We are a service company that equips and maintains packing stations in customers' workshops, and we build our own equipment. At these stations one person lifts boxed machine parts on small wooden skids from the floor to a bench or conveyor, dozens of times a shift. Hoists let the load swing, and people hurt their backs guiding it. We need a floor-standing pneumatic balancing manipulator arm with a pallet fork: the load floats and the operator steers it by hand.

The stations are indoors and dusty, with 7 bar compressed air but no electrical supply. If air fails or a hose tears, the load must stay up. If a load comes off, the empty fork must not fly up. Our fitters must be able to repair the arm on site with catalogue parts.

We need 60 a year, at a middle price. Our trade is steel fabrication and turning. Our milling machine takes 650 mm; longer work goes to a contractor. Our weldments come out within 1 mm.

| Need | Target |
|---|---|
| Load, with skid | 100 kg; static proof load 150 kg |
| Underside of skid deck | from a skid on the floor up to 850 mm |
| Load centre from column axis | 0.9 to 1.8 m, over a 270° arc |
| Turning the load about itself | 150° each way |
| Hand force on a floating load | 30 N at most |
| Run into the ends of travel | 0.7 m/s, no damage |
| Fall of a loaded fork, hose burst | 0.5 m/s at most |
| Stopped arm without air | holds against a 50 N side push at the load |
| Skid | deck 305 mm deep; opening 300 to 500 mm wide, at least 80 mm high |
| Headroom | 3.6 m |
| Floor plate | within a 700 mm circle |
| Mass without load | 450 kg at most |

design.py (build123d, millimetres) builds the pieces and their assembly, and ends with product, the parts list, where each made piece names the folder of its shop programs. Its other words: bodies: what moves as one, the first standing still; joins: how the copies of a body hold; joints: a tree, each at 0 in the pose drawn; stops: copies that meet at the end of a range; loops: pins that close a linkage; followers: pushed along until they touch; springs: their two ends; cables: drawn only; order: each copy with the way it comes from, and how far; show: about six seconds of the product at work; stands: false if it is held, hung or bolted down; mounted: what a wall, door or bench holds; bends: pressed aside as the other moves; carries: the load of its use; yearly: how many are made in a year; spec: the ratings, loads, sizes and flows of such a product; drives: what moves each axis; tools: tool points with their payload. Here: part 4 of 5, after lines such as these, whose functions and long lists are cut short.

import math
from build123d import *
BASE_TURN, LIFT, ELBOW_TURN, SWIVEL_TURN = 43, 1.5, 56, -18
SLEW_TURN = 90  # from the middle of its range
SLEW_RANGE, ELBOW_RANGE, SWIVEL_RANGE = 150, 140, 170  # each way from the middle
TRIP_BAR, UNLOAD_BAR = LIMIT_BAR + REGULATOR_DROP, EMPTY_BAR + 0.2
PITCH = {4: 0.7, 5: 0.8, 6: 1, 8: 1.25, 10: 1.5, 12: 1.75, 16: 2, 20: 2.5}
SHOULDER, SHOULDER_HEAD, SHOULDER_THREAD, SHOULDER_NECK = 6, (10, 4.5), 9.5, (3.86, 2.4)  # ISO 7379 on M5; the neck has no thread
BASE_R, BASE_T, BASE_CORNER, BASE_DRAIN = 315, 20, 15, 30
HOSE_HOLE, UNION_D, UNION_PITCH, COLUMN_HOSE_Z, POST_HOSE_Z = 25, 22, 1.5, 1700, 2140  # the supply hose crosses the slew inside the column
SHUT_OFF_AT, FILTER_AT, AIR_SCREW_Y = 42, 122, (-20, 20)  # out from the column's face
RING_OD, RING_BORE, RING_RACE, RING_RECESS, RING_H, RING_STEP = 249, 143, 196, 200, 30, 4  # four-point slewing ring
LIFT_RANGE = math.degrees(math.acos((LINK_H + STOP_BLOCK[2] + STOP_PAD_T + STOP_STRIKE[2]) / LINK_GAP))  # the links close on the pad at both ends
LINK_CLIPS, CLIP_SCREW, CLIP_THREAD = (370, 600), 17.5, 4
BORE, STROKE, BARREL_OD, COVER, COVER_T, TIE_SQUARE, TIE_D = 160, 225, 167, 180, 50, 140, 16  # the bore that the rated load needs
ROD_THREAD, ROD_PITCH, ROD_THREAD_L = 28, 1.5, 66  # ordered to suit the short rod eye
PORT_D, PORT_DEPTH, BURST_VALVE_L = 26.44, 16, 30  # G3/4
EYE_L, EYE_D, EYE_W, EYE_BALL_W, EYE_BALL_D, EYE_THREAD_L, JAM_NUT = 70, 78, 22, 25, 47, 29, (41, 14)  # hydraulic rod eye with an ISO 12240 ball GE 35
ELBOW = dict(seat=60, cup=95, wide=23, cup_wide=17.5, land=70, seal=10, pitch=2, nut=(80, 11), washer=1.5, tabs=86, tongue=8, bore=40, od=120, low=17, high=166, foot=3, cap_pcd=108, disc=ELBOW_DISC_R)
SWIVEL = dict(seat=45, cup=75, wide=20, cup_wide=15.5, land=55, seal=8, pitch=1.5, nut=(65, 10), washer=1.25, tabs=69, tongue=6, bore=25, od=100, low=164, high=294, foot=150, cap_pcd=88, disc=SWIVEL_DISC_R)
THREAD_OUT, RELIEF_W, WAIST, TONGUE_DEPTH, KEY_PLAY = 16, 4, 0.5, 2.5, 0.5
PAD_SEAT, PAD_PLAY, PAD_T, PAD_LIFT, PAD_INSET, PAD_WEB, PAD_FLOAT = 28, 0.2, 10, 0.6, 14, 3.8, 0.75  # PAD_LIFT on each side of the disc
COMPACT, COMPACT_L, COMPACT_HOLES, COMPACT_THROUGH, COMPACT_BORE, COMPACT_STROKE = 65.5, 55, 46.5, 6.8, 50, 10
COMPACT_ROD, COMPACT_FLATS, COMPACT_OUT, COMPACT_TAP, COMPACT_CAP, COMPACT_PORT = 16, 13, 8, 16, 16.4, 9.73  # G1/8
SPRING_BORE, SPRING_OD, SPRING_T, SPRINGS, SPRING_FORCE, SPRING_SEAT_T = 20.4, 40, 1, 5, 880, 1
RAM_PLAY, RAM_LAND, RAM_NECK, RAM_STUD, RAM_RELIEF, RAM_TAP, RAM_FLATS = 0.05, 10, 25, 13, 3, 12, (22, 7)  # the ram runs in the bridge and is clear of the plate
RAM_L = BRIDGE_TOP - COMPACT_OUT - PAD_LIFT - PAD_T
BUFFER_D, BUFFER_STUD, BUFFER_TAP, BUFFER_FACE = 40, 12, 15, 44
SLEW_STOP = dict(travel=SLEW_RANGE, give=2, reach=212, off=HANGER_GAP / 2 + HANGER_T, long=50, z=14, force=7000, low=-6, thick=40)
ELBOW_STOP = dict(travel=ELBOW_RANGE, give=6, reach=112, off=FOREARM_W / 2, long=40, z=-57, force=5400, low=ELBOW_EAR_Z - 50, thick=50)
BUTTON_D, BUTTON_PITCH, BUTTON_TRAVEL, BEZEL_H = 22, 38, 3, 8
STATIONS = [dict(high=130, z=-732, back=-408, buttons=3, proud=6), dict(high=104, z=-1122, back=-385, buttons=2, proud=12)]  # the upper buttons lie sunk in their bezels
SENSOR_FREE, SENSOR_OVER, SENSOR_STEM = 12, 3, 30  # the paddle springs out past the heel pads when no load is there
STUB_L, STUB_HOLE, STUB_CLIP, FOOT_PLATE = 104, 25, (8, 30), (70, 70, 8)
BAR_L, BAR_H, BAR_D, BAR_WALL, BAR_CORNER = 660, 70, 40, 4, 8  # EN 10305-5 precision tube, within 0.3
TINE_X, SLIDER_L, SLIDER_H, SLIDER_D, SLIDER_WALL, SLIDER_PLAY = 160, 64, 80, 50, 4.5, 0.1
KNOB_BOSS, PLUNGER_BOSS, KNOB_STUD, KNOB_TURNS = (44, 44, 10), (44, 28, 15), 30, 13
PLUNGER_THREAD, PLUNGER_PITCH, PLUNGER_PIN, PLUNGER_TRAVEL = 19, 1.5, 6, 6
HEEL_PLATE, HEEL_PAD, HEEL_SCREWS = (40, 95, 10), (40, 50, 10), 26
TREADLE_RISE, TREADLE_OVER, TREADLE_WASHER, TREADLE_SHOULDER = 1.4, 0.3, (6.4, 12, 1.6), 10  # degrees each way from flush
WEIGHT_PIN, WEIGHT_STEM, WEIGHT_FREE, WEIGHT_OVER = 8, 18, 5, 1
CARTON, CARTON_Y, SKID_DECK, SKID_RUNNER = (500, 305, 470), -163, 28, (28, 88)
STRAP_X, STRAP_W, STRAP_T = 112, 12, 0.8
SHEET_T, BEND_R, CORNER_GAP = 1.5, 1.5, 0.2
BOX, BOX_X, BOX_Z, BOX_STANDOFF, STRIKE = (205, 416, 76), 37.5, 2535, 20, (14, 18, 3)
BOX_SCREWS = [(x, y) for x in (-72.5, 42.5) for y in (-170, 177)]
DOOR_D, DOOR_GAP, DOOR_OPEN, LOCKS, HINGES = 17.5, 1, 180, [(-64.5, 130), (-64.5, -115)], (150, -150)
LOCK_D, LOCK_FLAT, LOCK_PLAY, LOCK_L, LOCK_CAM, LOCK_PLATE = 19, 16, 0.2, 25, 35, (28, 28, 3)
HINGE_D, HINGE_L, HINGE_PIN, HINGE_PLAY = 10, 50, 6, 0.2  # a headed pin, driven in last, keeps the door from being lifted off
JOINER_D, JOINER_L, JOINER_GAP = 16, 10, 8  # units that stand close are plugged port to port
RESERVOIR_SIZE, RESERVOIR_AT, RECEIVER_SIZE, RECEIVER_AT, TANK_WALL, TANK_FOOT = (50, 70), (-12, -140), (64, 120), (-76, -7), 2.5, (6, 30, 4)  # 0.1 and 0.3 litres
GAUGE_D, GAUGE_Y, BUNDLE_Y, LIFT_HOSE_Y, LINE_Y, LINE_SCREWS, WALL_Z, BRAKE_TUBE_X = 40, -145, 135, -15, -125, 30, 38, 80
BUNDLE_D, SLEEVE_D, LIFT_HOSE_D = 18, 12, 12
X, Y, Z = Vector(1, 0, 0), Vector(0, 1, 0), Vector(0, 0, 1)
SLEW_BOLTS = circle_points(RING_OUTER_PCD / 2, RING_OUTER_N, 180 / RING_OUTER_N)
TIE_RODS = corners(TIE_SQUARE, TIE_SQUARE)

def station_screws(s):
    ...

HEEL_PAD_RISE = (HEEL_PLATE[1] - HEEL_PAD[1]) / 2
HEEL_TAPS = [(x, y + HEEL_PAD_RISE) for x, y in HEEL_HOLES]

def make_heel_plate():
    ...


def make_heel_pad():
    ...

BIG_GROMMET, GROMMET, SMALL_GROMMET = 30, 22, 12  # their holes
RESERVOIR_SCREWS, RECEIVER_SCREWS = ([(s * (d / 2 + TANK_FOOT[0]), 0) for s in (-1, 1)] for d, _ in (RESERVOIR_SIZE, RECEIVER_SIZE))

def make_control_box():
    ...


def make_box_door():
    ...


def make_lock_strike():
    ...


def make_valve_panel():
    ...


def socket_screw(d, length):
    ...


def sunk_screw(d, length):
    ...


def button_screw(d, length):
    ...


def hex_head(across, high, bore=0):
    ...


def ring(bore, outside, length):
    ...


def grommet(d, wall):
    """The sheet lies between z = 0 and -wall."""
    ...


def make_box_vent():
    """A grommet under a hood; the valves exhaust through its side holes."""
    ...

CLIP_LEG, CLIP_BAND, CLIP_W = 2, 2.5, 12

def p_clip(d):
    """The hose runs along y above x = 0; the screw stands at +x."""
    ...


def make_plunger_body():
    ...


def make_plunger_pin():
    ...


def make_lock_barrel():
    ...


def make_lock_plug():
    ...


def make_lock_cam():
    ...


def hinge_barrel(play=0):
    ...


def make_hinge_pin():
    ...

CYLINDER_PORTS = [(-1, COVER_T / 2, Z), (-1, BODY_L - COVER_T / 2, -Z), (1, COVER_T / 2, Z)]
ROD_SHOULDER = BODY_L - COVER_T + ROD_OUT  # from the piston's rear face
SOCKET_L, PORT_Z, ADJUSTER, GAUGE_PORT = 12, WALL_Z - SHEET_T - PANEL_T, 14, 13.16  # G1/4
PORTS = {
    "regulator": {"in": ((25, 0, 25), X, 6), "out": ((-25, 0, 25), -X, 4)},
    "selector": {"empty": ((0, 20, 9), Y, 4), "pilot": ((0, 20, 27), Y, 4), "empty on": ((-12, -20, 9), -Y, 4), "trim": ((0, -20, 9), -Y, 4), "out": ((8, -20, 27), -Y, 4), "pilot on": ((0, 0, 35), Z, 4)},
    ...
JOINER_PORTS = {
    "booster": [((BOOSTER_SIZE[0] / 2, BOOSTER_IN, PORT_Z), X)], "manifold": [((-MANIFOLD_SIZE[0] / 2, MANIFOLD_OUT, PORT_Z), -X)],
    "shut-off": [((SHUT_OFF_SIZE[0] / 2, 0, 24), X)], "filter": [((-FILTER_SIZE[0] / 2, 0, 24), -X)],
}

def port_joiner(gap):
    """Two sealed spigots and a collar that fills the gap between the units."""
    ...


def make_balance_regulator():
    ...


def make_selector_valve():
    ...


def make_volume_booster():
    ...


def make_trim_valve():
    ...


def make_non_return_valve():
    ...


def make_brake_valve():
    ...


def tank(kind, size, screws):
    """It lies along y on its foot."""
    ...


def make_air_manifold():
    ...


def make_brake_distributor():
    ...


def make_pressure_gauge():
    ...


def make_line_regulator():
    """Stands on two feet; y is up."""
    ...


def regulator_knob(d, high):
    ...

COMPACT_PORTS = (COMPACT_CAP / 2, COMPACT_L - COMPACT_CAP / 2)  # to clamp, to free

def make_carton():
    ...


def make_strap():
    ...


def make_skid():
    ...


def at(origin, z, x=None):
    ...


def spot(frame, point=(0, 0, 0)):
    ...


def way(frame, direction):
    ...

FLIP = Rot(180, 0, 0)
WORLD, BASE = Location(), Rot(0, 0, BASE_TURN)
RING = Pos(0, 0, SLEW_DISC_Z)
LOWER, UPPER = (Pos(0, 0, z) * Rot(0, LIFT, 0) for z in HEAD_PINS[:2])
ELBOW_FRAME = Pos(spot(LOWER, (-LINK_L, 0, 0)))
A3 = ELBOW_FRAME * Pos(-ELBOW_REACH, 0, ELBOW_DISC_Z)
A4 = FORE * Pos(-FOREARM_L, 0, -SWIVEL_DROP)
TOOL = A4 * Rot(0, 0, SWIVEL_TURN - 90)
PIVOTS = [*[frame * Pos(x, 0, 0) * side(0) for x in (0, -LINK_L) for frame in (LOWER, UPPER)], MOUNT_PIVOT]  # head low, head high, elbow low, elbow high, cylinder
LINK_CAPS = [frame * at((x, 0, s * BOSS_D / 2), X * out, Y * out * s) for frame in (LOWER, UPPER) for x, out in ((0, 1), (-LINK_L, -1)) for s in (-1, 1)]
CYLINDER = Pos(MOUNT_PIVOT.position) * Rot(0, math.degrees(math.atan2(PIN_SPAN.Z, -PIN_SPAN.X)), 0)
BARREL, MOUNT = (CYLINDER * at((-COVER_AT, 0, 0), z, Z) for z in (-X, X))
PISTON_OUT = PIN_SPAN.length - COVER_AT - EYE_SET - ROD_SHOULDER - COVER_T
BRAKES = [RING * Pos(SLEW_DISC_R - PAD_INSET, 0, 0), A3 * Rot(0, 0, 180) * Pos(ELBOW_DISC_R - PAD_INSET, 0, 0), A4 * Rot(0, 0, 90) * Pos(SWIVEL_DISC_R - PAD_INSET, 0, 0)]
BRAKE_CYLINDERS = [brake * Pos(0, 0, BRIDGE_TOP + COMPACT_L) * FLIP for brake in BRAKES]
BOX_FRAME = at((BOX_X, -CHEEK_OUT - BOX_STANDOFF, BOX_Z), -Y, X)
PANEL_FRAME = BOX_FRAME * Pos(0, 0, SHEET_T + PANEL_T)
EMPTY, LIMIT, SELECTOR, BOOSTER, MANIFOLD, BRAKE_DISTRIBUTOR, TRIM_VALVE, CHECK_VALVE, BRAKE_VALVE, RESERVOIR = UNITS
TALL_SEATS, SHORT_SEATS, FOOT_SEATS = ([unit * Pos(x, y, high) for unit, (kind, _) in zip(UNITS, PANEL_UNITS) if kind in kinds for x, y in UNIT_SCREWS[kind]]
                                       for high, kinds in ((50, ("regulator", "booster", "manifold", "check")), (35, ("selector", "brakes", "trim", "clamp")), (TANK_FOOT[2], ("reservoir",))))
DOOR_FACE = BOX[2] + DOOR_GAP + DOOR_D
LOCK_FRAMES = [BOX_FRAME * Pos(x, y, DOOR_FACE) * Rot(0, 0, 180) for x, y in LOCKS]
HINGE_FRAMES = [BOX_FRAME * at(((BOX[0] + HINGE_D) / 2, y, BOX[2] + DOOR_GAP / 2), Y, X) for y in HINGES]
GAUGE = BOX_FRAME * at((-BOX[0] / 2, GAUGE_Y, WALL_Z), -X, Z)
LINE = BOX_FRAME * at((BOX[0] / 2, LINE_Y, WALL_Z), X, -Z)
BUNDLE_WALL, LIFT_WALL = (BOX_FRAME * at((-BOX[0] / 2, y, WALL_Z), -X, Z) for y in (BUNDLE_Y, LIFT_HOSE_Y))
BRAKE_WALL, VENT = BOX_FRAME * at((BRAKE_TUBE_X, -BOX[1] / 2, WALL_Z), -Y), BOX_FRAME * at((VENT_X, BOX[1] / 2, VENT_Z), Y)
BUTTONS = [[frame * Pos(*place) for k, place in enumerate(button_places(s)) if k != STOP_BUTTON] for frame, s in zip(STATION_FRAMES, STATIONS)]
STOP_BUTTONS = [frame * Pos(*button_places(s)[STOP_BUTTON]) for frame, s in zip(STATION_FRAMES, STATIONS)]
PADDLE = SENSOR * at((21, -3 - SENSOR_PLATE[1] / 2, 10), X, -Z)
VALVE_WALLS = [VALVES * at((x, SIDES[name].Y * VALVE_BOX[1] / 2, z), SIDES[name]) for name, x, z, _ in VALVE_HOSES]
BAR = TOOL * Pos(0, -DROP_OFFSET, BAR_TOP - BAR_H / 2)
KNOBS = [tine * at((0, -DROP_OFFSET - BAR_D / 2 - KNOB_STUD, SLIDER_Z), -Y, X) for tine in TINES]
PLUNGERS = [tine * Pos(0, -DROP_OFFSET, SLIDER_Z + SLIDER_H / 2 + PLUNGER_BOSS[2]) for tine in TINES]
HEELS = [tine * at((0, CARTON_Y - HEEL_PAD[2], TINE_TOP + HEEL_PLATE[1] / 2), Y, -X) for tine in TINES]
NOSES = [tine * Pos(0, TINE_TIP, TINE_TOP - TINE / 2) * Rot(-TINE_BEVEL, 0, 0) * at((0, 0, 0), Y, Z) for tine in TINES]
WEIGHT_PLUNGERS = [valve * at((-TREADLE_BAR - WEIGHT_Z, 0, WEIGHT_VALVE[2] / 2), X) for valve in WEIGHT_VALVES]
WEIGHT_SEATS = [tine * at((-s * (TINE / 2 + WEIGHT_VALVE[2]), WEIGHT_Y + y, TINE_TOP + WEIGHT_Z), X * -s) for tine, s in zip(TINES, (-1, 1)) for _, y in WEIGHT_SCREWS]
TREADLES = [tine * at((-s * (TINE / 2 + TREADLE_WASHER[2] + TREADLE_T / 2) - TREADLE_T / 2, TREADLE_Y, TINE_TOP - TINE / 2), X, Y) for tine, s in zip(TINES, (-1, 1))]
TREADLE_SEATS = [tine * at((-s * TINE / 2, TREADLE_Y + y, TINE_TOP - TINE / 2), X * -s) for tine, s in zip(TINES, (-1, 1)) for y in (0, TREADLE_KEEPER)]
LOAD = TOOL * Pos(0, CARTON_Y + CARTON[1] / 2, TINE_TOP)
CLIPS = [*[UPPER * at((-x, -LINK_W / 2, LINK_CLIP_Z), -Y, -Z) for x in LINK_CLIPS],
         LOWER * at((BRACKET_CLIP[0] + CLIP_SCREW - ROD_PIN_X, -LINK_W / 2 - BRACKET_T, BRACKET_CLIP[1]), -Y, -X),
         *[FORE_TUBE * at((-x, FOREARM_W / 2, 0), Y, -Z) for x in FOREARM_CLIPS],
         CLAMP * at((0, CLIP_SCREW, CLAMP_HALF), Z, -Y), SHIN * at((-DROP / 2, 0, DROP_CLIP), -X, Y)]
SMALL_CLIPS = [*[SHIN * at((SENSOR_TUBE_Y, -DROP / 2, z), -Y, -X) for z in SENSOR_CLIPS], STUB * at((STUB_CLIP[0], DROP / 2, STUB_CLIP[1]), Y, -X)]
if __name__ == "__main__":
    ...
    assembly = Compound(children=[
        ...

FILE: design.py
        *[plunger * make_plunger_body() for plunger in PLUNGERS],  # Index plunger body
        *[plunger * make_plunger_pin() for plunger in PLUNGERS],  # Index plunger pin
        *[heel * Pos(0, 0, -HEEL_PLATE[2]) * make_heel_plate() for heel in HEELS],  # Heel plate
        *[heel * Pos(0, HEEL_PAD_RISE, 0) * make_heel_pad() for heel in HEELS],  # Heel pad
        *[heel * Pos(x, y, HEEL_PAD[2]) * sunk_screw(5, 20) for heel in HEELS for x, y in HEEL_TAPS],  # Heel screw
        LOAD * make_skid(),  # Skid-1
        LOAD * Pos(0, 0, SKID_DECK) * make_carton(),  # Carton-1
        *[LOAD * Pos(s * STRAP_X, 0, 0) * make_strap() for s in (-1, 1)],  # Strap

        *[BOX_FRAME * Pos(x, y, -BOX_STANDOFF) * ring(8.4, 18, BOX_STANDOFF) for x, y in BOX_SCREWS],  # Box spacer
        BOX_FRAME * make_control_box(),  # Control box-1
        *[BOX_FRAME * Pos(SHEET_T + (STRIKE[0] - BOX[0]) / 2, y, DOOR_FACE - LOCK_L - 0.1) * make_lock_strike() for _, y in LOCKS],  # Lock strike
        BOX_FRAME * Pos(0, 0, SHEET_T) * make_valve_panel(),  # Valve panel-1
        *[PANEL_FRAME * Pos(x, y, 0) * socket_screw(8, 40) for x, y in BOX_SCREWS],  # Box screw
        *[unit * make_balance_regulator() for unit in (EMPTY, LIMIT)],  # Balance regulator
        SELECTOR * make_selector_valve(),  # Selector valve-1
        BOOSTER * make_volume_booster(),  # Volume booster-1
        MANIFOLD * make_air_manifold(),  # Air manifold-1
        BRAKE_DISTRIBUTOR * make_brake_distributor(),  # Brake distributor-1
        BRAKE_VALVE * make_brake_valve(),  # Brake valve-1
        TRIM_VALVE * make_trim_valve(),  # Trim valve-1
        CHECK_VALVE * make_non_return_valve(),  # Non-return valve-1
        RESERVOIR * tank("reservoir", RESERVOIR_SIZE, RESERVOIR_SCREWS),  # Pilot reservoir-1
        BOOSTER * at(*JOINER_PORTS["booster"][0]) * port_joiner(JOINER_GAP),  # Port joiner-1
        *[seat * socket_screw(4, 55) for seat in TALL_SEATS],  # Unit screw
        *[seat * socket_screw(4, 40) for seat in SHORT_SEATS],  # Short unit screw
        *[seat * socket_screw(4, 8) for seat in FOOT_SEATS],  # Reservoir screw
        GAUGE * make_pressure_gauge(),  # Pressure gauge-1
        GAUGE * Pos(0, 0, -SHEET_T - 5) * hex_head(46, 5, GAUGE_D),  # Gauge nut-1
        LINE * make_line_regulator(),  # Line regulator-1
        LINE * at((0, 52, 23.5), Y) * regulator_knob(38, 44),  # Line regulator knob-1
        *[LINE * Pos(0, s * LINE_SCREWS, -SHEET_T) * FLIP * button_screw(5, 10) for s in (-1, 1)],  # Line screw
        *[wall * grommet(GROMMET, SHEET_T) for wall in (LIFT_WALL, VALVE_WALLS[2])],  # Hose grommet
        BRAKE_WALL * grommet(SMALL_GROMMET, SHEET_T),  # Tube grommet-1
        VENT * make_box_vent(),  # Box vent-1
        BOX_FRAME * Pos(0, 0, DOOR_FACE) * Rot(0, 180, 0) * make_box_door(),  # Box door-1
        *[hinge * Pos(0, 0, -HINGE_L / 2) * hinge_barrel() for hinge in HINGE_FRAMES],  # Box hinge barrel
        *[hinge * hinge_barrel(HINGE_PLAY) for hinge in HINGE_FRAMES],  # Door hinge barrel
        *[hinge * Pos(0, 0, HINGE_L / 2) * make_hinge_pin() for hinge in HINGE_FRAMES],  # Hinge pin
        *[lock * make_lock_barrel() for lock in LOCK_FRAMES],  # Lock barrel
        *[lock * Pos(0, 0, -SHEET_T - 3) * hex_head(22, 3, LOCK_D) for lock in LOCK_FRAMES],  # Lock nut
        *[lock * make_lock_plug() for lock in LOCK_FRAMES],  # Lock plug
        *[lock * make_lock_cam() for lock in LOCK_FRAMES],  # Lock cam

        *[clip * p_clip(BUNDLE_D) for clip in CLIPS],  # Bundle clip
        *[clip * p_clip(SLEEVE_D) for clip in SMALL_CLIPS],  # Tube clip
        *[clip * Pos(CLIP_SCREW, 0, CLIP_LEG) * button_screw(CLIP_THREAD, 6) for clip in (*CLIPS, *SMALL_CLIPS)],  # Clip screw
    ])


# ---------------------------------------------------------------- the product
def names(piece, *numbers):
    return [f"{piece}-{k}" for group in numbers for k in (group if isinstance(group, range) else [group])]


def every(piece, count):
    return names(piece, range(1, count + 1))


def xyz(vector):
    return [round(v, 4) for v in vector]


def made(material, finish, *pieces, **more):
    return {name: {"folder": name.lower().replace(" ", "_"), "material": material, "finish": finish, **more} for name in pieces}


def thread(male, d, start, end, pitch=None):
    return {"male": male, "d": d, "pitch": pitch or PITCH[d], "from": list(start), "to": list(end)}


def unit(name, material, finish, grams, *threads, **more):
    return {"bought": name, "material": material, "finish": finish, "grams": grams, **({"threads": list(threads)} if threads else {}), **more}


def put(copies, frame=None, direction=Z, travel=0, **more):
    step = {"put": [copies] if isinstance(copies, str) else copies, **more}
    return {**step, "from": xyz(way(frame, direction)), "travel": travel} if frame is not None else step


def singly(piece, count, *how):
    return [put(copy, *how) for copy in every(piece, count)]


def along(copies, frame, *moves):
    return {"put": [copies], "path": [xyz(way(frame, move)) for move in moves]}


def group(name, *steps):
    return {"group": name, "steps": list(steps)}


def hinge(name, on, moves, frame, axis=Z, kind="hinge", **more):
    return {"name": name, "type": kind, "on": on, "moves": moves, "at": xyz(frame.position), "axis": xyz(way(frame, axis)), **more}


def joined(how, piece, *others):
    return [[piece, other, how] for other in others]


def point(body, frame, place, direction=None):
    return [body, spot(frame, place), direction and way(frame, Vector(direction).normalized())]


def port(body, frame, kind, name, leaving=True):
    place, direction, _ = PORTS[kind][name]
    return point(body, frame, tuple(Vector(place) + direction * (SOCKET_L - 4)), tuple(direction * (1 if leaving else -1)))


def clipped(body, clip, sense, d=BUNDLE_D):
    return point(body, clip, (0, 0, d / 2 + CLIP_BAND), (0, sense, 0))


def hose(d, finish, *points):
    """Where a point has no direction, the hose runs on from the point before to the one after."""
    ways = [p[2] or (points[min(k + 1, len(points) - 1)][1] - points[max(k - 1, 0)][1]).normalized() for k, p in enumerate(points)]
    return {"d": d, "finish": finish, "through": [[p[0], xyz(p[1]), xyz(w)] for p, w in zip(points, ways)]}


S235, S355, GREEN, YELLOW, BLACK, GREY = "mild steel S235", "structural steel S355", "#45a531 paint", "#f0e23c paint", "#16181a paint", "#a9ada0 paint"
PALE, HOSE_BLACK, HOSE_PALE, HOSE_BLUE = "#dde6e6 paint", "black rubber", "#c9c08c plastic", "#3a78c8 plastic"
LIFT_FORCE = math.pi * BORE ** 2 / 40  # N a bar
SLEWING_RING = "four-point contact slewing ring 143 x 249 x 34, toothless, sealed, 12 kN m"
LINK_BEARING, ELBOW_BEARING, SWIVEL_BEARING = "filling-slot ball bearing BL207-ZZ, C3 clearance, C0 22 kN, 35 x 72 x 17", "taper roller bearing 32012, 60 x 95 x 23", "taper roller bearing 32009, 45 x 75 x 20"
LIFT_CYLINDER = "ISO 15552 tie-rod air cylinder 160 x 225, low-friction seals, rod end M28 x 1.5, two ports in the rear cover, 10 bar"
BRAKE_CYLINDER = "ISO 21287 compact air cylinder 50 x 10, double-acting, inside thread M10, 10 bar"
ROD_EYE, CAM_LOCK, DOOR_HINGE = "short female hydraulic rod end M28 x 1.5, bore 35, 80 kN", "cam lock 19 x 25 with a square escutcheon, cam 35", "three-part weld-on hinge 10 x 50 with a drive-in pin"
WEIGHT_UNIT = "pneumatic 3/2 plunger valve, normally open, plunger sprung with 20 N, switches after 2.5 mm of its 6, 10 bar"
FILTER_UNIT, LINE_UNIT, GAUGE_UNIT = "air filter regulator, 3000 l/min, with a G1/4 gauge, 10 bar", "air line regulator with 12 mm ports, 3000 l/min, 10 bar", "panel pressure gauge 40, 0 to 10 bar, with nut"
STAR_KNOB, PLUNGER, LOAD_SENSOR = "seven-lobe hand knob 40 on an M8 x 30 stud", "index plunger M12x1.5, pin 6, travel 6, with rest position", "pneumatic 3/2 limit valve, normally open, with sprung paddle, switches after 3 mm of its 15, 10 bar"
STATION_NAMES = ("Upper", "Lower")
STATION_UNITS = [f"pneumatic hand station with {plain} and a latching mushroom stop valve 3/2, normally open, 10 bar" for plain in ("two spring-return air valves 3/2", "one spring-return air valve 3/2")]
BUTTON_COPIES = {f"{name} button-{k}": place for name, places in zip(STATION_NAMES, BUTTONS) for k, place in enumerate(places, 1)}
STOP_COPIES = {f"{name} stop button-1": place for name, place in zip(STATION_NAMES, STOP_BUTTONS)}
LINE_TAPS, ADJUSTER_THREAD = [thread(False, 5, (0, y, 0), (0, y, 12)) for y in AIR_SCREW_Y], thread(True, 10, (0, 0, 0), (0, 0, 2 - ADJUSTER))

PIECES = {
    **made(S235, GREEN, "Base plate", "Gusset", "Air plate", "Post back", "Post front", "Post roof", "Post cover", "Link doubler", "Link guard", "Stop block", "Elbow hood", "Swivel hood"),
    **made(S355, GREEN, "Column", "Column flange", "Post flange", "Head cheek", "Lower link", "Upper link", "Link boss", "Rod bracket", "Elbow plate", "Elbow housing", "Forearm", "Swivel housing"),
    **made(S355, GREEN, "Elbow spindle", threads=[thread(True, ELBOW["seat"], (0, 0, ELBOW["high"] + THREAD_OUT), (0, 0, ELBOW["high"] - 1), ELBOW["pitch"])]),
    **made(S355, YELLOW, "Swivel spindle", threads=[thread(True, SWIVEL["seat"], (0, 0, SWIVEL["high"] + THREAD_OUT), (0, 0, SWIVEL["high"] - 1), SWIVEL["pitch"])]),
    **made(S355, GREEN, "Mount plate", "Mount lug", "Brake hanger", "Slew brake plate", "Elbow brake plate", "Slew dog", "Slew buffer post", "Buffer bar", "Stop strike"),
    **made("steel C45", "blackened steel", "Pin plate", "Bearing bush", "Eye spacer"),
    **made("alloy steel 42CrMo4", "blackened steel", "Pivot pin", "Rod pin", "Brake anvil"),
    **made("alloy steel 42CrMo4", "blackened steel", "Brake ram", threads=[thread(True, 10, (0, 0, RAM_L + RAM_STUD), (0, 0, RAM_L + RAM_RELIEF))]),
    **made("steel C45", "zinc steel", "Pivot cap", "Bearing sleeve", "Caliper bridge"),
    **made("stainless steel 304", "stainless steel", "Slew disc", "Elbow disc", "Swivel disc"),
    **made("phenolic laminate", "#5a3b22 plastic", "Brake pad"),
    **made("rubber NBR", "#3f9a2e rubber", "Stop pad"),
    **made(S235, BLACK, "Upper clamp plate", folder="clamp_plate"), **made(S235, PALE, "Lower clamp plate", folder="clamp_plate"),
    **made(S355, YELLOW, "Drop neck", "Drop slope", "Drop tube", "Arm flange", "Fork flange", "Fork stub", "Swivel dog", "Inner rail"),
    **made(S235, YELLOW, "Handle spine", "Handle stay", "Handle loop", "Rail lug", "Spine cover", "Sensor plate", "Saddle", "Saddle bar"),
    **made("steel DC01", YELLOW, "Upper guard", "Lower guard"),
    **made(S355, BLACK, "Crossbar", "Tine slider", "Tine", "Foot plate", "Elbow buffer post"),
    **made(S235, BLACK, "Brake carrier", "Swivel brake plate", "Bar plug", "End stop", "Tine cap", "Tine nose", "Tine lip", "Treadle", "Knob boss", "Plunger boss", "Heel plate"),
    **made("acetal (POM)", "white plastic", "Heel pad"),
    **made("steel DC01", PALE, "Valve tray", "Valve cover"),
    **made("steel DC01", GREY, "Control box", "Box door", "Lock strike"),
    **made(S235, "zinc steel", "Valve panel"),
    **made(S235, GREEN, "Link cap"), **made(S235, BLACK, "Tine gusset", "Treadle boss"),
    **{name: {"bought": size} for name, size in {  # class 8.8 or better; screws in tapped holes get medium threadlocker
        "Anchor washer": "ISO7089 M20", "Anchor nut": "ISO4032 M20", "Levelling screw": "ISO4026 M16x20", "Air unit screw": "ISO4762 M5x16", "Slew bolt": "ISO4017 M12x55",
        "Ring screw": "ISO4762 M10x30", "Pin bolt": "ISO4017 M16x30", "Clamp bolt": "ISO4017 M8x130", "Clamp nut": "ISO7040 M8",
        "Hood screw": "ISO4762 M5x12", "Disc screw": "ISO10642 M5x12", "Carrier screw": "ISO4762 M6x12", "Anvil screw": "ISO10642 M8x35",
        "Post cover screw": "ISO7380 M6x10", "Doubler screw": "ISO4762 M8x10", "Saddle bolt": "ISO4762 M6x75", "Weight valve screw": "ISO4762 M4x20",
        "Treadle washer": "ISO7089 M6", "Spine cover screw": "ISO7380 M4x8", "Reservoir screw": "ISO4762 M4x8", "Receiver screw": "ISO4762 M4x12",
        "Brake screw": "ISO4762 M6x70", "Tool screw": "ISO4762 M10x20", "Stay screw": "ISO4762 M6x40", "Station screw": "ISO7380 M5x10", "Sensor screw": "ISO4762 M4x25",
        "Tray screw": "ISO4762 M6x10", "Valve screw": "ISO4762 M4x45", "Valve nut": "ISO10511 M4", "Cover screw": "TAPPING 3.5x9.5", "End screw": "ISO4762 M8x20",
        "Heel screw": "ISO10642 M5x20", "Box screw": "ISO4762 M8x40", "Unit screw": "ISO4762 M4x55", "Short unit screw": "ISO4762 M4x40", "Line screw": "ISO7380 M5x10", "Clip screw": "ISO7380 M4x6"}.items()},
    "Anchor stud": unit("bonded anchor stud M20, class 8.8", "steel", "zinc steel", 110, thread(True, 20, (0, 0, BASE_T + 26), (0, 0, 0))),
    "Shut-off valve": unit("lockable 3/2 air shut-off valve G1/2, 10 bar", "aluminium", "black plastic", 520, *LINE_TAPS),
    "Filter regulator": unit(FILTER_UNIT, "aluminium", "#d5d8dc paint", 520, *LINE_TAPS, thread(False, 10, (0, 46, 24), (0, 46 - ADJUSTER, 24)), thread(False, GAUGE_PORT, (24, 0, 24), (12, 0, 24), 1.337)),
    "Filter knob": unit(FILTER_UNIT, "acetal", "#8a8fa8 plastic", 20, ADJUSTER_THREAD),
    "Filter gauge": unit(FILTER_UNIT, "steel", "black paint", 90, thread(True, GAUGE_PORT, (0, 0, 0), (0, 0, -10), 1.337)),
    "Slewing ring outer": unit(SLEWING_RING, "bearing steel", GREEN, 3900, *[thread(False, 12, (x, y, 0), (x, y, RING_H)) for x, y in SLEW_BOLTS]),
    "Slewing ring inner": unit(SLEWING_RING, "bearing steel", "ground steel", 3000),
    "Supply union": unit("push-in bulkhead swivel elbow M22 x 1.5 for 12 mm tube, 10 bar", "brass", "nickel", 130, thread(True, UNION_D, (0, 0, 0), (0, 0, -12), UNION_PITCH)),
    "Grease nipple": unit("cone-headed grease nipple with an M6 thread", "steel", "zinc steel", 3, thread(True, 6, (0, 0, 0), (0, 0, -5.5))),
    "Hand hole plug": unit("rubber grommet, blind, for a 90 mm hole, 8 mm panel", "rubber", "black rubber", 30),
    **{f"{name} buffer": unit(f"polyurethane end stop buffer {BUFFER_D} x {stop['long']} on an M8 stud, {joules} J at {stop['force'] / 1000:g} kN", "rubber", "black rubber", 2 * stop["long"], thread(True, 8, (0, 0, 0), (0, 0, -BUFFER_STUD)))
       for name, stop, joules in (("Slew", SLEW_STOP, 95), ("Elbow", ELBOW_STOP, 55))},
    "Spine sleeve": unit("steel spacer sleeve 6.6 x 10 x 25", S235, YELLOW, 9),
    "Link bearing outer": unit(LINK_BEARING, "bearing steel", "ground steel", 150),
    "Link bearing inner": unit(LINK_BEARING, "bearing steel", "ground steel", 160),
    "Pin washer": unit("large washer ISO 7093 M16, blackened", "steel", "blackened steel", 41),
    "Lift cylinder body": unit(LIFT_CYLINDER, "aluminium", "#aab4bf paint", 14800, *[thread(False, 16, (x, y, 0), (x, y, 26)) for x, y in TIE_RODS],
                               *[thread(False, PORT_D, (0, s * COVER / 2, z), (0, s * (COVER / 2 - PORT_DEPTH), z), 1.814) for s, z, _ in CYLINDER_PORTS]),
    "Lift cylinder rod": unit(LIFT_CYLINDER, "stainless steel", "chrome", 6800, thread(True, ROD_THREAD, (0, 0, ROD_SHOULDER + ROD_THREAD_L), (0, 0, ROD_SHOULDER), ROD_PITCH)),
    "Mount screw": unit("countersunk socket screw M16 x 35, class 10.9", "steel", "blackened steel", 65, thread(True, 16, (0, 0, -9), (0, 0, -35))),
    "Jam nut": unit("thin hexagon nut M28 x 1.5", "steel", "zinc steel", 90, thread(False, ROD_THREAD, (0, 0, 0), (0, 0, JAM_NUT[1]), ROD_PITCH)),
    "Rod eye": unit(ROD_EYE, "steel", "zinc steel", 850, thread(False, ROD_THREAD, (0, 0, -EYE_L), (0, 0, EYE_THREAD_L - EYE_L), ROD_PITCH)),
    "Rod eye ball": unit(ROD_EYE, "bearing steel", "chrome", 120),
    "Hose burst valve": unit("one-way excess-flow valve G3/4, shuts at 500 l/min coming in at its male end, free the other way, without a bleed, 10 bar", "brass", "brass", 180,
                             thread(True, PORT_D, (0, 0, 0), (0, 0, -12), 1.814), thread(False, PORT_D, (0, 0, BURST_VALVE_L), (0, 0, BURST_VALVE_L - PORT_DEPTH), 1.814)),
    "Lock valve": unit("air-piloted 2/2 blocking valve G3/4, normally shut, opens at 5 bar on its pilot, manual bleed, 10 bar", "brass", "brass", 330, thread(True, PORT_D, (0, 0, 0), (0, 0, -12), 1.814)),
    "Unloading valve": unit(f"air-piloted 2/2 valve G3/4, normally shut, opens at 2 bar on its pilot into a relief valve set to {UNLOAD_BAR:.1f} bar, silenced, 10 bar", "aluminium", "aluminium", 290,
                            thread(True, PORT_D, (0, 0, 0), (0, 0, -12), 1.814)),
    "Silencer": unit("sintered bronze air silencer G3/4", "bronze", "brass", 70, thread(True, PORT_D, (0, 0, 0), (0, 0, -12), 1.814)),
    "Elbow bearing cup": unit(ELBOW_BEARING, "bearing steel", "ground steel", 200),
    "Elbow bearing cone": unit(ELBOW_BEARING, "bearing steel", "ground steel", 390),
    "Swivel bearing cup": unit(SWIVEL_BEARING, "bearing steel", "ground steel", 115),
    "Swivel bearing cone": unit(SWIVEL_BEARING, "bearing steel", "ground steel", 225),
    "Elbow seal": unit("rotary shaft seal 70 x 95 x 10, type A, nbr", "rubber", "black rubber", 62),
    "Swivel seal": unit("rotary shaft seal 55 x 75 x 8, type A, nbr", "rubber", "black rubber", 35),
    "Elbow tab washer": unit("tab washer DIN 5406 MB 12", "steel", "bare steel", 25),
    "Swivel tab washer": unit("tab washer DIN 5406 MB 9", "steel", "bare steel", 15),
    "Elbow locknut": unit("bearing locknut DIN 981 KM 12, M60 x 2", "steel", "bare steel", 170, thread(False, ELBOW["seat"], (0, 0, 0), (0, 0, ELBOW["nut"][1]), ELBOW["pitch"])),
    "Swivel locknut": unit("bearing locknut DIN 981 KM 9, M45 x 1.5", "steel", "bare steel", 120, thread(False, SWIVEL["seat"], (0, 0, 0), (0, 0, SWIVEL["nut"][1]), SWIVEL["pitch"])),
    "Brake cylinder": unit(BRAKE_CYLINDER, "aluminium", "aluminium", 450, *[thread(False, COMPACT_PORT, (COMPACT / 2, 0, z), (COMPACT / 2 - 7.5, 0, z), 0.907) for z in COMPACT_PORTS]),
    "Brake rod": unit(BRAKE_CYLINDER, "stainless steel", "stainless steel", 120, thread(False, 10, (0, 0, COMPACT_L + COMPACT_OUT), (0, 0, COMPACT_L + COMPACT_OUT - COMPACT_TAP))),
    "Brake fitting": unit("push-in swivel elbow G1/8 for 4 mm tube, 10 bar", "brass", "nickel", 14, thread(True, COMPACT_PORT, (0, 0, 0), (0, 0, -6), 0.907)),
    "Brake spring": unit(f"{SPRINGS} disc springs DIN 2093 C, {SPRING_OD} x {SPRING_BORE} x {SPRING_T}, stacked in series, 11.5 free", "spring steel", "blackened steel", 37),
    "Spring seat": unit("shim ring 28 x 40 x 1, hardened steel, DIN 988", "steel", "bare steel", 5),
    "Brake shim": unit("pack of shim rings 28 x 40, steel, DIN 988, made up from 1 to 5 mm in steps of 0.1", "steel", "bare steel", 15),
    "Fork shim": unit("pack of shim rings 30 x 42, steel, DIN 988, made up from 1 to 3 mm in steps of 0.1", "steel", "bare steel", 11),
    **{name: unit(f"shoulder screw ISO 7379, {SHOULDER} x {long:g}, M5", "steel", "blackened steel", 6, thread(True, 5, (0, 0, -SHOULDER_NECK[1]), (0, 0, -SHOULDER_THREAD)))
       for name, long in (("Pad screw", PAD_WEB + PAD_PLAY), ("Treadle screw", TREADLE_SHOULDER))},
    **dict.fromkeys(("Grip wrap", "Spine wrap"), unit("self-adhesive rubber grip tape, wound on", "rubber", "black rubber", 5)),
    **{f"{name} station": unit(kind, "aluminium", "#8b949a paint", 170 * s["buttons"], *[thread(False, 5, (x, y, 0), (x, y, 12)) for x, y in station_screws(s)]) for name, kind, s in zip(STATION_NAMES, STATION_UNITS, STATIONS)},
    **{f"{name} {what}": unit(kind, "PA6", "black plastic", 9) for name, kind in zip(STATION_NAMES, STATION_UNITS) for what in ("button", "stop button")},
    "Load sensor valve": unit(LOAD_SENSOR, "aluminium", "aluminium", 140),
    "Load sensor paddle": unit(LOAD_SENSOR, "steel", YELLOW, 65),
    "Weight valve": unit(WEIGHT_UNIT, "aluminium", BLACK, 45),
    "Weight plunger": unit(WEIGHT_UNIT, "stainless steel", "stainless steel", 7),
    "Trip valve": unit(f"pressure sequence valve 3/2, shuts and vents its outlet under {TRIP_BAR:.1f} bar, push-in ports, 10 bar", "aluminium", "aluminium", 130),
    "Run valve": unit("self-holding air start valve 3/2, spring return, held by its own outlet, which has a 0.3 mm bleed, 10 bar", "aluminium", "aluminium", 130),
    "Air receiver": unit("air receiver 0.3 l with a non-return valve in its inlet, 16 bar", "aluminium", "aluminium", 290),
    "Tool distributor": unit("air distributor block, one 6 mm and two 4 mm push-in ports, 10 bar", "aluminium", "aluminium", 130),
    "Brake distributor": unit("air distributor block, six 4 mm push-in ports, 10 bar", "aluminium", "aluminium", 130),

    "Brake valve": unit("air-piloted 3/2 valve, normally open, spring return, two outlets, 10 bar", "aluminium", "aluminium", 140),
    "Supply grommet": unit("rubber grommet for a 25 mm hole, 8 mm panel", "rubber", "black rubber", 4),
    "Bundle grommet": unit("rubber grommet for a 30 mm hole, 1.5 mm panel", "rubber", "black rubber", 3),
    "Hose grommet": unit("rubber grommet for a 22 mm hole, 22 x 17, 1.5 mm panel", "rubber", "black rubber", 2),
    "Tube grommet": unit("rubber grommet for a 12 mm hole, 1.5 mm panel", "rubber", "black rubber", 1),
    "Blind grommet": unit("rubber grommet, blind, for a 22 mm hole, 1.5 mm panel", "rubber", "black rubber", 2),
    "Box vent": unit("snap-in breather cap for a 22 mm hole, 1.5 mm panel", "rubber", "#b9bcb2 rubber", 5),
    "Star knob": unit(STAR_KNOB, "PA6-GF30", "black plastic", 17),
    "Knob stud": unit(STAR_KNOB, "steel", "zinc steel", 17, thread(True, 8, (0, 0, 0), (0, 0, -KNOB_STUD))),
    "Index plunger body": unit(PLUNGER, "steel", "zinc steel", 16, thread(True, 12, (0, 0, 0), (0, 0, -PLUNGER_THREAD), PLUNGER_PITCH)),
    "Index plunger pin": unit(PLUNGER, "steel", "#4f6f80 plastic", 16),
    "Skid": unit("wooden skid 525 x 315", "pine", "pine", 2200, prop=True),
    "Carton": unit("corrugated carton 500 x 305 x 470", "card", "#9b7447 paint", 900, prop=True),
    "Strap": unit("polypropylene strapping band 12 x 0.8", "PP", "black plastic", 14, prop=True, flexible=True),
    "Box spacer": unit("spacer sleeve 8.4 x 18 x 20", "aluminium", "aluminium", 11),
    "Balance regulator": unit("relieving precision air regulator, 0.1 to 8 bar, push-in ports", "aluminium", "#c8ccd0 paint", 300),
    "Selector valve": unit("air-piloted 3/2 poppet selector valve, spring return, switches at 2 bar, with through ports, 10 bar", "aluminium", "aluminium", 110),
    "Trim valve": unit("double-piloted 3/3 poppet valve, shut in the middle, with two needle throttles, 10 bar", "aluminium", "aluminium", 150),
    "Pilot reservoir": unit("air reservoir 0.1 l, 16 bar", "aluminium", "aluminium", 150),
    "Non-return valve": unit("soft-seated angle non-return valve, 12 mm push-in ports, 2000 l/min, 10 bar", "aluminium", "aluminium", 120),
    "Port joiner": unit("plug-in port joiner 16 with two O-rings, 8 mm collar, 10 bar", "brass", "nickel", 45),
    "Long port joiner": unit("plug-in port joiner 16 with two O-rings, 30 mm collar, 10 bar", "brass", "nickel", 110),
    "Volume booster": unit("relieving air volume booster 1:1, 1500 l/min, 10 bar", "aluminium", "aluminium", 560),
    "Air manifold": unit("air manifold block with push-in ports, 10 bar", "aluminium", "aluminium", 220),
    "Pressure gauge": unit(GAUGE_UNIT, "steel", "black paint", 60, thread(True, GAUGE_D, (0, 0, 0), (0, 0, -23), 1.5)),
    "Gauge nut": unit(GAUGE_UNIT, "brass", "nickel", 20, thread(False, GAUGE_D, (0, 0, 0), (0, 0, 5), 1.5)),
    "Line regulator": unit(LINE_UNIT, "aluminium", "#c4c8bc paint", 380, *[thread(False, 5, (0, s * LINE_SCREWS, 0), (0, s * LINE_SCREWS, 12)) for s in (-1, 1)], thread(False, 10, (0, 52, 23.5), (0, 52 - ADJUSTER, 23.5))),
    "Line regulator knob": unit(LINE_UNIT, "acetal", "black plastic", 30, ADJUSTER_THREAD),
    **dict.fromkeys(("Box hinge barrel", "Door hinge barrel"), unit(DOOR_HINGE, S235, GREY, 10)),
    "Hinge pin": unit(DOOR_HINGE, "steel", "zinc steel", 12),
    "Lock barrel": unit(CAM_LOCK, "zinc", "black paint", 24, thread(True, LOCK_D, (0, 0, 0), (0, 0, -LOCK_L), 1)),
    "Lock nut": unit(CAM_LOCK, "steel", "zinc steel", 3, thread(False, LOCK_D, (0, 0, 0), (0, 0, 3), 1)),
    "Lock plug": unit(CAM_LOCK, "zinc", "black paint", 22),
    "Lock cam": unit(CAM_LOCK, "steel", "zinc steel", 11),
    "Bundle clip": unit("rubber-lined hose clip for 18 mm, one M4 screw", "steel", "black rubber", 15),
    "Tube clip": unit("rubber-lined hose clip for 12 mm, one M4 screw", "steel", "black rubber", 9),
}


def pivot_copies(k):
    """What pivot k clamps to the head or the elbow."""
    ends = (2 * k - 1, 2 * k)
    return [f"Pivot pin-{k}", f"Bearing sleeve-{k}", *[name for piece in ("Link bearing inner", "Bearing bush", "Fork shim", "Pin bolt", *("Pivot cap", "Pin washer") * (k < 5)) for name in names(piece, *ends)]]


def caliper_copies(k):
    return [*[f"{piece}-{k}" for piece in ("Brake anvil", "Caliper bridge", "Brake cylinder", "Brake spring", "Spring seat")], f"Brake pad-{2 * k}", f"Pad screw-{2 * k}",
            *names("Brake fitting", 2 * k - 1, 2 * k), *names("Anvil screw", 2 * k - 1, 2 * k), *names("Brake screw", range(4 * k - 3, 4 * k + 1))]


def ones(*pieces):
    return [f"{piece}-1" for piece in pieces]


BRAKE_NAMES, CALIPER_NAMES = ([f"{axis} {what}" for axis in ("slew", "elbow", "swivel")] for what in ("brake", "caliper"))
BRAKE_ON, TINE_NAMES = ("head", "elbow", "forearm"), ("left", "right")
BODIES = {
    "base": ["Base plate-1"],
    "head": [*ones("Slewing ring inner", "Post flange", "Grease nipple", "Post back", "Post front", "Post roof", "Post cover", "Slew brake plate", "Control box", "Valve panel", "Selector valve", "Volume booster", "Trim valve",
                   "Pilot reservoir", "Non-return valve", "Brake valve", "Port joiner", "Brake shim",
                   "Air manifold", "Pressure gauge", "Gauge nut", "Line regulator", "Line regulator knob", "Tube grommet", "Bundle grommet", "Supply grommet", "Hose grommet", "Box vent", "Brake distributor"),
             *every("Ring screw", 12), *every("Unit screw", 10), *every("Short unit screw", 8), *pivot_copies(1), *pivot_copies(2), *pivot_copies(5),
             *[name for piece in ("Box spacer", "Box screw", "Post cover screw") for name in every(piece, 4)],
             *[name for piece in ("Head cheek", "Brake hanger", "Pin plate", "Lock strike", "Balance regulator", "Reservoir screw", "Line screw", "Box hinge barrel", "Hinge pin") for name in every(piece, 2)]],
    "lower link": [*ones("Lower link", "Link guard", "Stop block", "Stop pad", "Rod eye ball", "Rod pin"), *names("Link boss", 1, 3), *every("Link cap", 4), *names("Link bearing outer", 1, 2, 5, 6), *every("Rod bracket", 2), *every("Link doubler", 2),
                   *every("Doubler screw", 2), *every("Eye spacer", 2), *names("Fork shim", 11, 12), *names("Pin plate", 3, 4), *names("Pin bolt", 11, 12), "Bundle clip-3", "Clip screw-3"],
    "upper link": ["Upper link-1", "Stop strike-1", *names("Link boss", 2, 4), *names("Link cap", range(5, 9)), *names("Link bearing outer", 3, 4, 7, 8), *every("Bundle clip", 2), *every("Clip screw", 2)],
    "cylinder": [*ones("Lift cylinder body", "Mount plate", "Mount lug", "Hose burst valve", "Lock valve", "Unloading valve", "Silencer"), "Link boss-5", *names("Link bearing outer", 9, 10), *every("Mount screw", 4)],
    "piston": ones("Lift cylinder rod", "Jam nut", "Rod eye"),
    "elbow": [*ones("Elbow housing", "Elbow seal", "Elbow hood", "Elbow brake plate", "Buffer bar", "Elbow buffer post"), *every("Elbow buffer", 2), *every("Elbow plate", 2), *every("Elbow bearing cup", 2), *every("Hood screw", 3),
              "Brake shim-2", *pivot_copies(3), *pivot_copies(4)],
    "forearm": [*ones("Forearm", "Elbow spindle", "Elbow tab washer", "Elbow locknut", "Elbow disc", "Upper clamp plate", "Lower clamp plate", "Swivel housing", "Swivel seal", "Swivel hood", "Brake carrier", "Swivel brake plate"),
                *every("Elbow bearing cone", 2), *every("Swivel bearing cup", 2), *every("Disc screw", 6), *every("Clamp bolt", 4), *every("Clamp nut", 4), *names("Hood screw", 4, 5, 6),
                "Brake shim-3", *every("Carrier screw", 4), *names("Bundle clip", 4, 5, 6), *names("Clip screw", 4, 5, 6)],
    "tool": [*ones("Swivel spindle", "Swivel tab washer", "Swivel locknut", "Swivel disc", "Swivel dog", "Drop neck", "Drop slope", "Drop tube", "Handle spine", "Spine cover", "Spine cover screw", "Upper guard", "Lower guard", "Upper station", "Lower station",
                   "Sensor plate", "Load sensor valve", "Valve tray", "Valve cover", "Trip valve", "Air receiver", "Run valve", "Tool distributor", "Arm flange", "Fork flange", "Fork stub", "Crossbar"),
             *[name for piece in ("Swivel bearing cone", "Handle stay", "Handle loop", "Inner rail", "Sensor screw", "Saddle", "Saddle bar", "Spine wrap", "Blind grommet", "Foot plate", "Bar plug", "End stop") for name in every(piece, 2)],
             *[name for piece in ("Tool screw", "Stay screw", "Rail lug", "Grip wrap", "Station screw", "Tray screw", "Saddle bolt", "Spine sleeve", "Cover screw", "End screw") for name in every(piece, 4)],
             *every("Valve screw", 6), *every("Receiver screw", 2), *every("Valve nut", 8), *names("Disc screw", range(7, 13)), *names("Bundle grommet", 2, 3), "Hose grommet-2", "Bundle clip-7", *every("Tube clip", 3), *names("Clip screw", range(7, 11))],
    **{name: caliper_copies(k) for k, name in enumerate(CALIPER_NAMES, 1)},
    **{name: [f"Brake rod-{k}", f"Brake ram-{k}", f"Brake pad-{2 * k - 1}", f"Pad screw-{2 * k - 1}"] for k, name in enumerate(BRAKE_NAMES, 1)},
    **{f"{name} tine": [*[f"{piece}-{k}" for piece in ("Tine slider", "Tine", "Tine cap", "Tine nose", "Tine lip", "Tine gusset", "Knob boss", "Plunger boss", "Index plunger body", "Heel plate", "Heel pad", "Weight valve")],
                        *[copy for piece in ("Heel screw", "Weight valve screw", "Treadle boss", "Treadle washer", "Treadle screw") for copy in names(piece, 2 * k - 1, 2 * k)]] for k, name in enumerate(TINE_NAMES, 1)},
    **{f"{name} treadle": [f"Treadle-{k}"] for k, name in enumerate(TINE_NAMES, 1)},
    **{f"{name} weight valve": [f"Weight plunger-{k}"] for k, name in enumerate(TINE_NAMES, 1)},
    **{f"{name} knob": [f"Star knob-{k}", f"Knob stud-{k}"] for k, name in enumerate(TINE_NAMES, 1)},
    **{f"{name} plunger": [f"Index plunger pin-{k}"] for k, name in enumerate(TINE_NAMES, 1)},
    **{copy.lower(): [copy] for copy in (*BUTTON_COPIES, *STOP_COPIES)},
    "load sensor": ["Load sensor paddle-1"],
    "door": ["Box door-1", *every("Door hinge barrel", 2), *every("Lock barrel", 2), *every("Lock nut", 2)],
    **{f"lock {k}": [f"Lock plug-{k}", f"Lock cam-{k}"] for k in (1, 2)},
    "load": [*ones("Skid", "Carton"), *every("Strap", 2)],
}

# MIG fillet welds, TIG on the handles and the sheet; the brake plates have 5 mm fillets on their top and ends, and none toward the disc
JOINS = [
    *joined("weld", "Column-1", "Base plate-1", "Column flange-1", "Air plate-1", *every("Gusset", 4)), *joined("weld", "Base plate-1", *every("Gusset", 4)),
    *joined("weld", "Post flange-1", *every("Head cheek", 2), "Post back-1", "Post front-1", *every("Brake hanger", 2)),
    *[join for cheek in every("Head cheek", 2) for join in joined("weld", cheek, "Post back-1", "Post front-1", "Post roof-1")],
    *[join for hanger in every("Brake hanger", 2) for join in joined("weld", hanger, "Slew brake plate-1", "Post back-1")],
    *joined("weld", "Slew dog-1", "Column flange-1", "Slew buffer post-1"), *joined("weld", "Buffer bar-1", *every("Elbow plate", 2), "Elbow buffer post-1"), ["Swivel spindle-1", "Swivel dog-1", "weld"],
    *joined("weld", "Lower link-1", *names("Link boss", 1, 3), *every("Rod bracket", 2), *every("Link doubler", 2), "Stop block-1"), *joined("weld", "Upper link-1", *names("Link boss", 2, 4), "Stop strike-1"),
    *[join for k, boss in enumerate((1, 1, 3, 3, 2, 2, 4, 4), 1) for join in joined("weld", f"Link cap-{k}", "Lower link-1" if k <= 4 else "Upper link-1", f"Link boss-{boss}")],
    ["Link doubler-2", "Link guard-1", "weld"], ["Stop block-1", "Stop pad-1", "glue"],
    *[[f"Link boss-{(k + 1) // 2}", f"Link bearing outer-{k}", "press"] for k in range(1, 11)],
    *[[f"Link bearing inner-{k}", f"Bearing bush-{k}", "press"] for k in range(1, 11)], *joined("press", "Rod eye ball-1", *every("Eye spacer", 2)),
    *joined("weld", "Mount lug-1", "Mount plate-1", "Link boss-5"),
    *joined("weld", "Elbow housing-1", *every("Elbow plate", 2), "Elbow brake plate-1"), *joined("press", "Elbow housing-1", *every("Elbow bearing cup", 2), "Elbow seal-1"),
    *joined("weld", "Forearm-1", "Elbow spindle-1", "Swivel housing-1"), *joined("press", "Swivel housing-1", *every("Swivel bearing cup", 2), "Swivel seal-1"),
    *joined("weld", "Brake carrier-1", "Swivel brake plate-1"),
    *joined("weld", "Drop neck-1", "Swivel spindle-1", "Drop slope-1"), ["Drop slope-1", "Drop tube-1", "weld"],
    *joined("weld", "Drop tube-1", "Arm flange-1", "Sensor plate-1", *every("Handle stay", 2)),
    *joined("weld", "Handle spine-1", *every("Handle loop", 2), *every("Spine sleeve", 4), "Upper guard-1", "Lower guard-1"),
    *[[f"{piece}-{(k + 1) // 2}", f"Rail lug-{k}", "weld"] for piece in ("Handle loop", "Inner rail") for k in range(1, 5)],
    *[[f"Inner rail-{(k + 1) // 2}", f"Grip wrap-{k}", "glue"] for k in range(1, 5)], *joined("glue", "Handle spine-1", *every("Spine wrap", 2)),
    *joined("weld", "Fork stub-1", "Fork flange-1", "Foot plate-1"), *joined("weld", "Crossbar-1", *every("Foot plate", 2), *every("Bar plug", 2)), [*every("Foot plate", 2), "weld"],
    *[join for k in (1, 2) for join in (*joined("weld", f"Tine slider-{k}", f"Tine-{k}", f"Knob boss-{k}", f"Plunger boss-{k}"), *joined("weld", f"Tine-{k}", f"Tine cap-{k}", f"Tine nose-{k}", f"Tine lip-{k}", f"Heel plate-{k}"))],
    *[join for k in (1, 2) for join in (*joined("weld", f"Tine gusset-{k}", f"Tine slider-{k}", f"Tine-{k}", f"Heel plate-{k}"), *joined("weld", f"Tine-{k}", *names("Treadle boss", 2 * k - 1, 2 * k)))],
    *joined("weld", "Control box-1", *every("Lock strike", 2), *every("Box hinge barrel", 2)), *joined("weld", "Box door-1", *every("Door hinge barrel", 2)), *[[f"Box hinge barrel-{k}", f"Hinge pin-{k}", "press"] for k in (1, 2)],
    *joined("snap", "Control box-1", "Bundle grommet-1", "Hose grommet-1", "Tube grommet-1", "Box vent-1"), *joined("snap", "Valve tray-1", *names("Bundle grommet", 2, 3), "Hose grommet-2", "Blind grommet-2"),
    ["Valve cover-1", "Blind grommet-1", "snap"], ["Post back-1", "Supply grommet-1", "snap"], ["Column-1", "Hand hole plug-1", "snap"], ["Skid-1", "Carton-1", "rests"],
    *joined("tie", "Carton-1", *every("Strap", 2)),
]

SLEW_ENDS, LIFT_ENDS, ELBOW_ENDS, SWIVEL_ENDS = ([round(s * travel - pose, 2) for s in (-1, 1)]
                                                 for travel, pose in ((SLEW_RANGE + SLEW_STOP["give"], SLEW_TURN), (LIFT_RANGE, LIFT), (ELBOW_RANGE + ELBOW_STOP["give"], ELBOW_TURN), (SWIVEL_RANGE, SWIVEL_TURN)))
TINE_ENDS = [(FOOT_PLATE[0] + SLIDER_L) / 2 - TINE_X, (BAR_L - SLIDER_L) / 2 - TINE_X]
TREADLE_ENDS = [-TREADLE_OVER, TREADLE_RISE]
JOINTS = [
    hinge("slew", "base", "head", RING, range=SLEW_ENDS),
    hinge("lift", "head", "lower link", LOWER, Y, range=LIFT_ENDS),  # on a level floor the tines land 6 degrees before the lower stop
    hinge("upper link", "head", "upper link", UPPER, Y),
    hinge("level", "lower link", "elbow", ELBOW_FRAME, Y),
    hinge("cylinder swing", "head", "cylinder", CYLINDER, Y),
    hinge("stroke", "cylinder", "piston", BARREL, kind="slide", range=[-PISTON_OUT, STROKE - PISTON_OUT]),
    hinge("elbow", "elbow", "forearm", A3, range=ELBOW_ENDS),
    hinge("swivel", "forearm", "tool", A4, range=SWIVEL_ENDS),
    *[hinge(caliper, on, caliper, brake, kind="slide", range=[0, PAD_LIFT]) for caliper, on, brake in zip(CALIPER_NAMES, BRAKE_ON, BRAKES)],
    *[hinge(name, caliper, name, cylinder, kind="slide", range=[0, 2 * PAD_LIFT], after={caliper: PAD_LIFT}) for name, caliper, cylinder in zip(BRAKE_NAMES, CALIPER_NAMES, BRAKE_CYLINDERS)],
    *[joint for k, (name, s) in enumerate(zip(TINE_NAMES, (-1, 1))) for joint in (
        hinge(f"{name} tine", "tool", f"{name} tine", BAR * Pos(s * TINE_X, 0, 0), X * s, "slide", range=TINE_ENDS, after={f"{name} knob": 360, f"{name} plunger": PLUNGER_TRAVEL}, holds_by=[f"Knob stud-{k + 1}", "Crossbar-1"]),
        hinge(f"{name} knob", f"{name} tine", f"{name} knob", KNOBS[k], kind="screw", pitch=PITCH[8], range=[0, KNOB_TURNS * 360], comes_out=True),
        hinge(f"{name} plunger", f"{name} tine", f"{name} plunger", PLUNGERS[k], kind="slide", range=[0, PLUNGER_TRAVEL]),
        hinge(f"{name} weight valve", f"{name} tine", f"{name} weight valve", WEIGHT_PLUNGERS[k], -Z, "slide", range=[-WEIGHT_FREE, WEIGHT_OVER]),
        hinge(f"{name} treadle", f"{name} tine", f"{name} treadle", TREADLES[k], range=TREADLE_ENDS, holds_by="load"))],
    *[hinge(copy.lower(), "tool", copy.lower(), place, -Z, "slide", range=[0, BUTTON_TRAVEL], holds_by="hand") for copy, place in BUTTON_COPIES.items()],
    *[hinge(copy.lower(), "tool", copy.lower(), place, -Z, "slide", range=[0, BUTTON_TRAVEL], holds_by=[copy, copy.replace("stop button", "station")]) for copy, place in STOP_COPIES.items()],
    hinge("load sensor", "tool", "load sensor", PADDLE, -Z, "slide", range=[-SENSOR_FREE, SENSOR_OVER], holds_by="load"),
    hinge("door", "head", "door", HINGE_FRAMES[0], range=[0, DOOR_OPEN], after={"lock 1": 90, "lock 2": 90}),
    *[hinge(f"lock {k}", "door", f"lock {k}", lock, range=[0, 90]) for k, lock in enumerate(LOCK_FRAMES, 1)],
    hinge("load", "tool", "load", LOAD, Z, "slide", range=[0, 400], loose=True),
]
STOPS = [{"joint": joint, "at": end, "between": pair} for joint, ends, pairs in (
    ("slew", SLEW_ENDS, (["Brake hanger-1", "Slew buffer-2"], ["Brake hanger-2", "Slew buffer-1"])),
    ("lift", LIFT_ENDS, [["Stop pad-1", "Stop strike-1"]] * 2),
    ("elbow", ELBOW_ENDS, (["Forearm-1", "Elbow buffer-2"], ["Forearm-1", "Elbow buffer-1"])),
    ("swivel", SWIVEL_ENDS, [["Swivel dog-1", "Brake anvil-3"]] * 2),
    *[(CALIPER_NAMES[k - 1], (0, PAD_LIFT), ([f"Caliper bridge-{k}", f"Brake shim-{k}"], [f"Brake pad-{2 * k}", f"{axis} disc-1"])) for k, axis in enumerate(("Slew", "Elbow", "Swivel"), 1)],
    *[(f"{name} tine", TINE_ENDS, ([f"Tine slider-{k}", "Foot plate-1"], [f"Tine slider-{k}", f"End stop-{k}"])) for k, name in enumerate(TINE_NAMES, 1)],
    *[(f"{name} treadle", TREADLE_ENDS, [[f"Treadle-{k}", f"Treadle screw-{2 * k}"]] * 2) for k, name in enumerate(TINE_NAMES, 1)],
) for end, pair in zip(ends, pairs)]


def bearing_steps(k):
    """Pivot k's bearings, bushes and sleeve go into its boss; the sleeve sits on the far bush's spigot until the near bush takes its other end."""
    near, far, pivot = 2 * k - 1, 2 * k, PIVOTS[k - 1]
    return [put([f"Link bearing outer-{far}", f"Link bearing inner-{far}"], pivot, -Z, 30), put(f"Bearing bush-{far}", pivot, -Z, 30), put(f"Bearing sleeve-{k}", pivot, Z, 110),
            put([f"Link bearing outer-{near}", f"Link bearing inner-{near}"], pivot, Z, 30), put(f"Bearing bush-{near}", pivot, Z, 30)]


def cap_steps(*caps):
    return [put(f"Link cap-{k}", LINK_CAPS[k - 1], Z, 20) for k in caps]


def shim_steps(toward, *pivots):
    """The rings are slid in between bush and fork, until the gap is filled."""
    return [along(f"Fork shim-{2 * k - near}", WORLD, toward * 85, Y * (60 - 120 * near)) for k in pivots for near in (1, 0)]


def pin_steps(pins, *ends):
    """ends: each piece that goes on the pins' ends, with the numbers of its copies on the near side."""
    return [put(pins, WORLD, -Y, 170), *[put(names(piece, *[k + far for k in near]), WORLD, Y * (2 * far - 1), 45) for piece, near in ends for far in (0, 1)]]


def capped(*near):
    return [(piece, near) for piece in ("Pivot cap", "Pin washer", "Pin bolt")]


def brake_steps(k):
    brake, moving, fixed = BRAKES[k - 1], 2 * k - 1, 2 * k
    return [group(f"anvil {k}", put(f"Brake anvil-{k}"), put(f"Brake pad-{fixed}", brake, Z, 30), put(f"Pad screw-{fixed}", brake, Z, 30)),
            put(f"@anvil {k}", brake, -Z, 55), along(f"Brake shim-{k}", brake, Z * 10, X * 90), put(f"Caliper bridge-{k}", brake, X, 90), put(names("Anvil screw", moving, fixed), brake, Z, 40),
            group(f"brake cylinder {k}", put([f"Brake cylinder-{k}", f"Brake rod-{k}"]), *[put(f"{piece}-{k}", brake, -Z, 20) for piece in ("Spring seat", "Brake spring", "Brake ram")],
                  put(f"Brake pad-{moving}", brake, -Z, 20), put(f"Pad screw-{moving}", brake, -Z, 30)),
            along(f"@brake cylinder {k}", brake, Z * 45, X * 100), put(names("Brake screw", range(4 * k - 3, 4 * k + 1)), brake, Z, 75), put(names("Brake fitting", moving, fixed), brake, X, 20)]


def taper_steps(name, frame):
    return [put([f"{name} bearing cup-1", f"{name} bearing cone-1"], frame, -Z, 80), put(f"{name} seal-1", frame, -Z, 50), put([f"{name} bearing cup-2", f"{name} bearing cone-2"], frame, Z, 40)]


def tine_steps(k):
    return group(f"tine {k}", put(f"Tine-{k}"), put(names("Treadle boss", 2 * k - 1, 2 * k), TOOL, X, 55), put(f"Tine cap-{k}", TOOL, -Y, 20), put(f"Tine nose-{k}", NOSES[k - 1], Z, 20), put(f"Tine slider-{k}", TOOL, Z, 20), put(f"Knob boss-{k}", TOOL, -Y, 20), put(f"Plunger boss-{k}", TOOL, Z, 20),
                 put(f"Tine gusset-{k}", TOOL, Y + Z, 30), put(f"Heel plate-{k}", TOOL, Y + Z, 20), put(f"Tine lip-{k}", TOOL, Z, 20), put(f"Heel pad-{k}", TOOL, Y, 20), put(names("Heel screw", 2 * k - 1, 2 * k), TOOL, Y, 25),
                 put([f"Weight valve-{k}", f"Weight plunger-{k}"], WEIGHT_SEATS[2 * k - 1], Z, 20), put(names("Weight valve screw", 2 * k - 1, 2 * k), WEIGHT_SEATS[2 * k - 1], Z, 25),
                 *[put(copies, TREADLE_SEATS[2 * k - 1], Z, 25) for copies in (names("Treadle washer", 2 * k - 1, 2 * k), f"Treadle-{k}", names("Treadle screw", 2 * k - 1, 2 * k))])
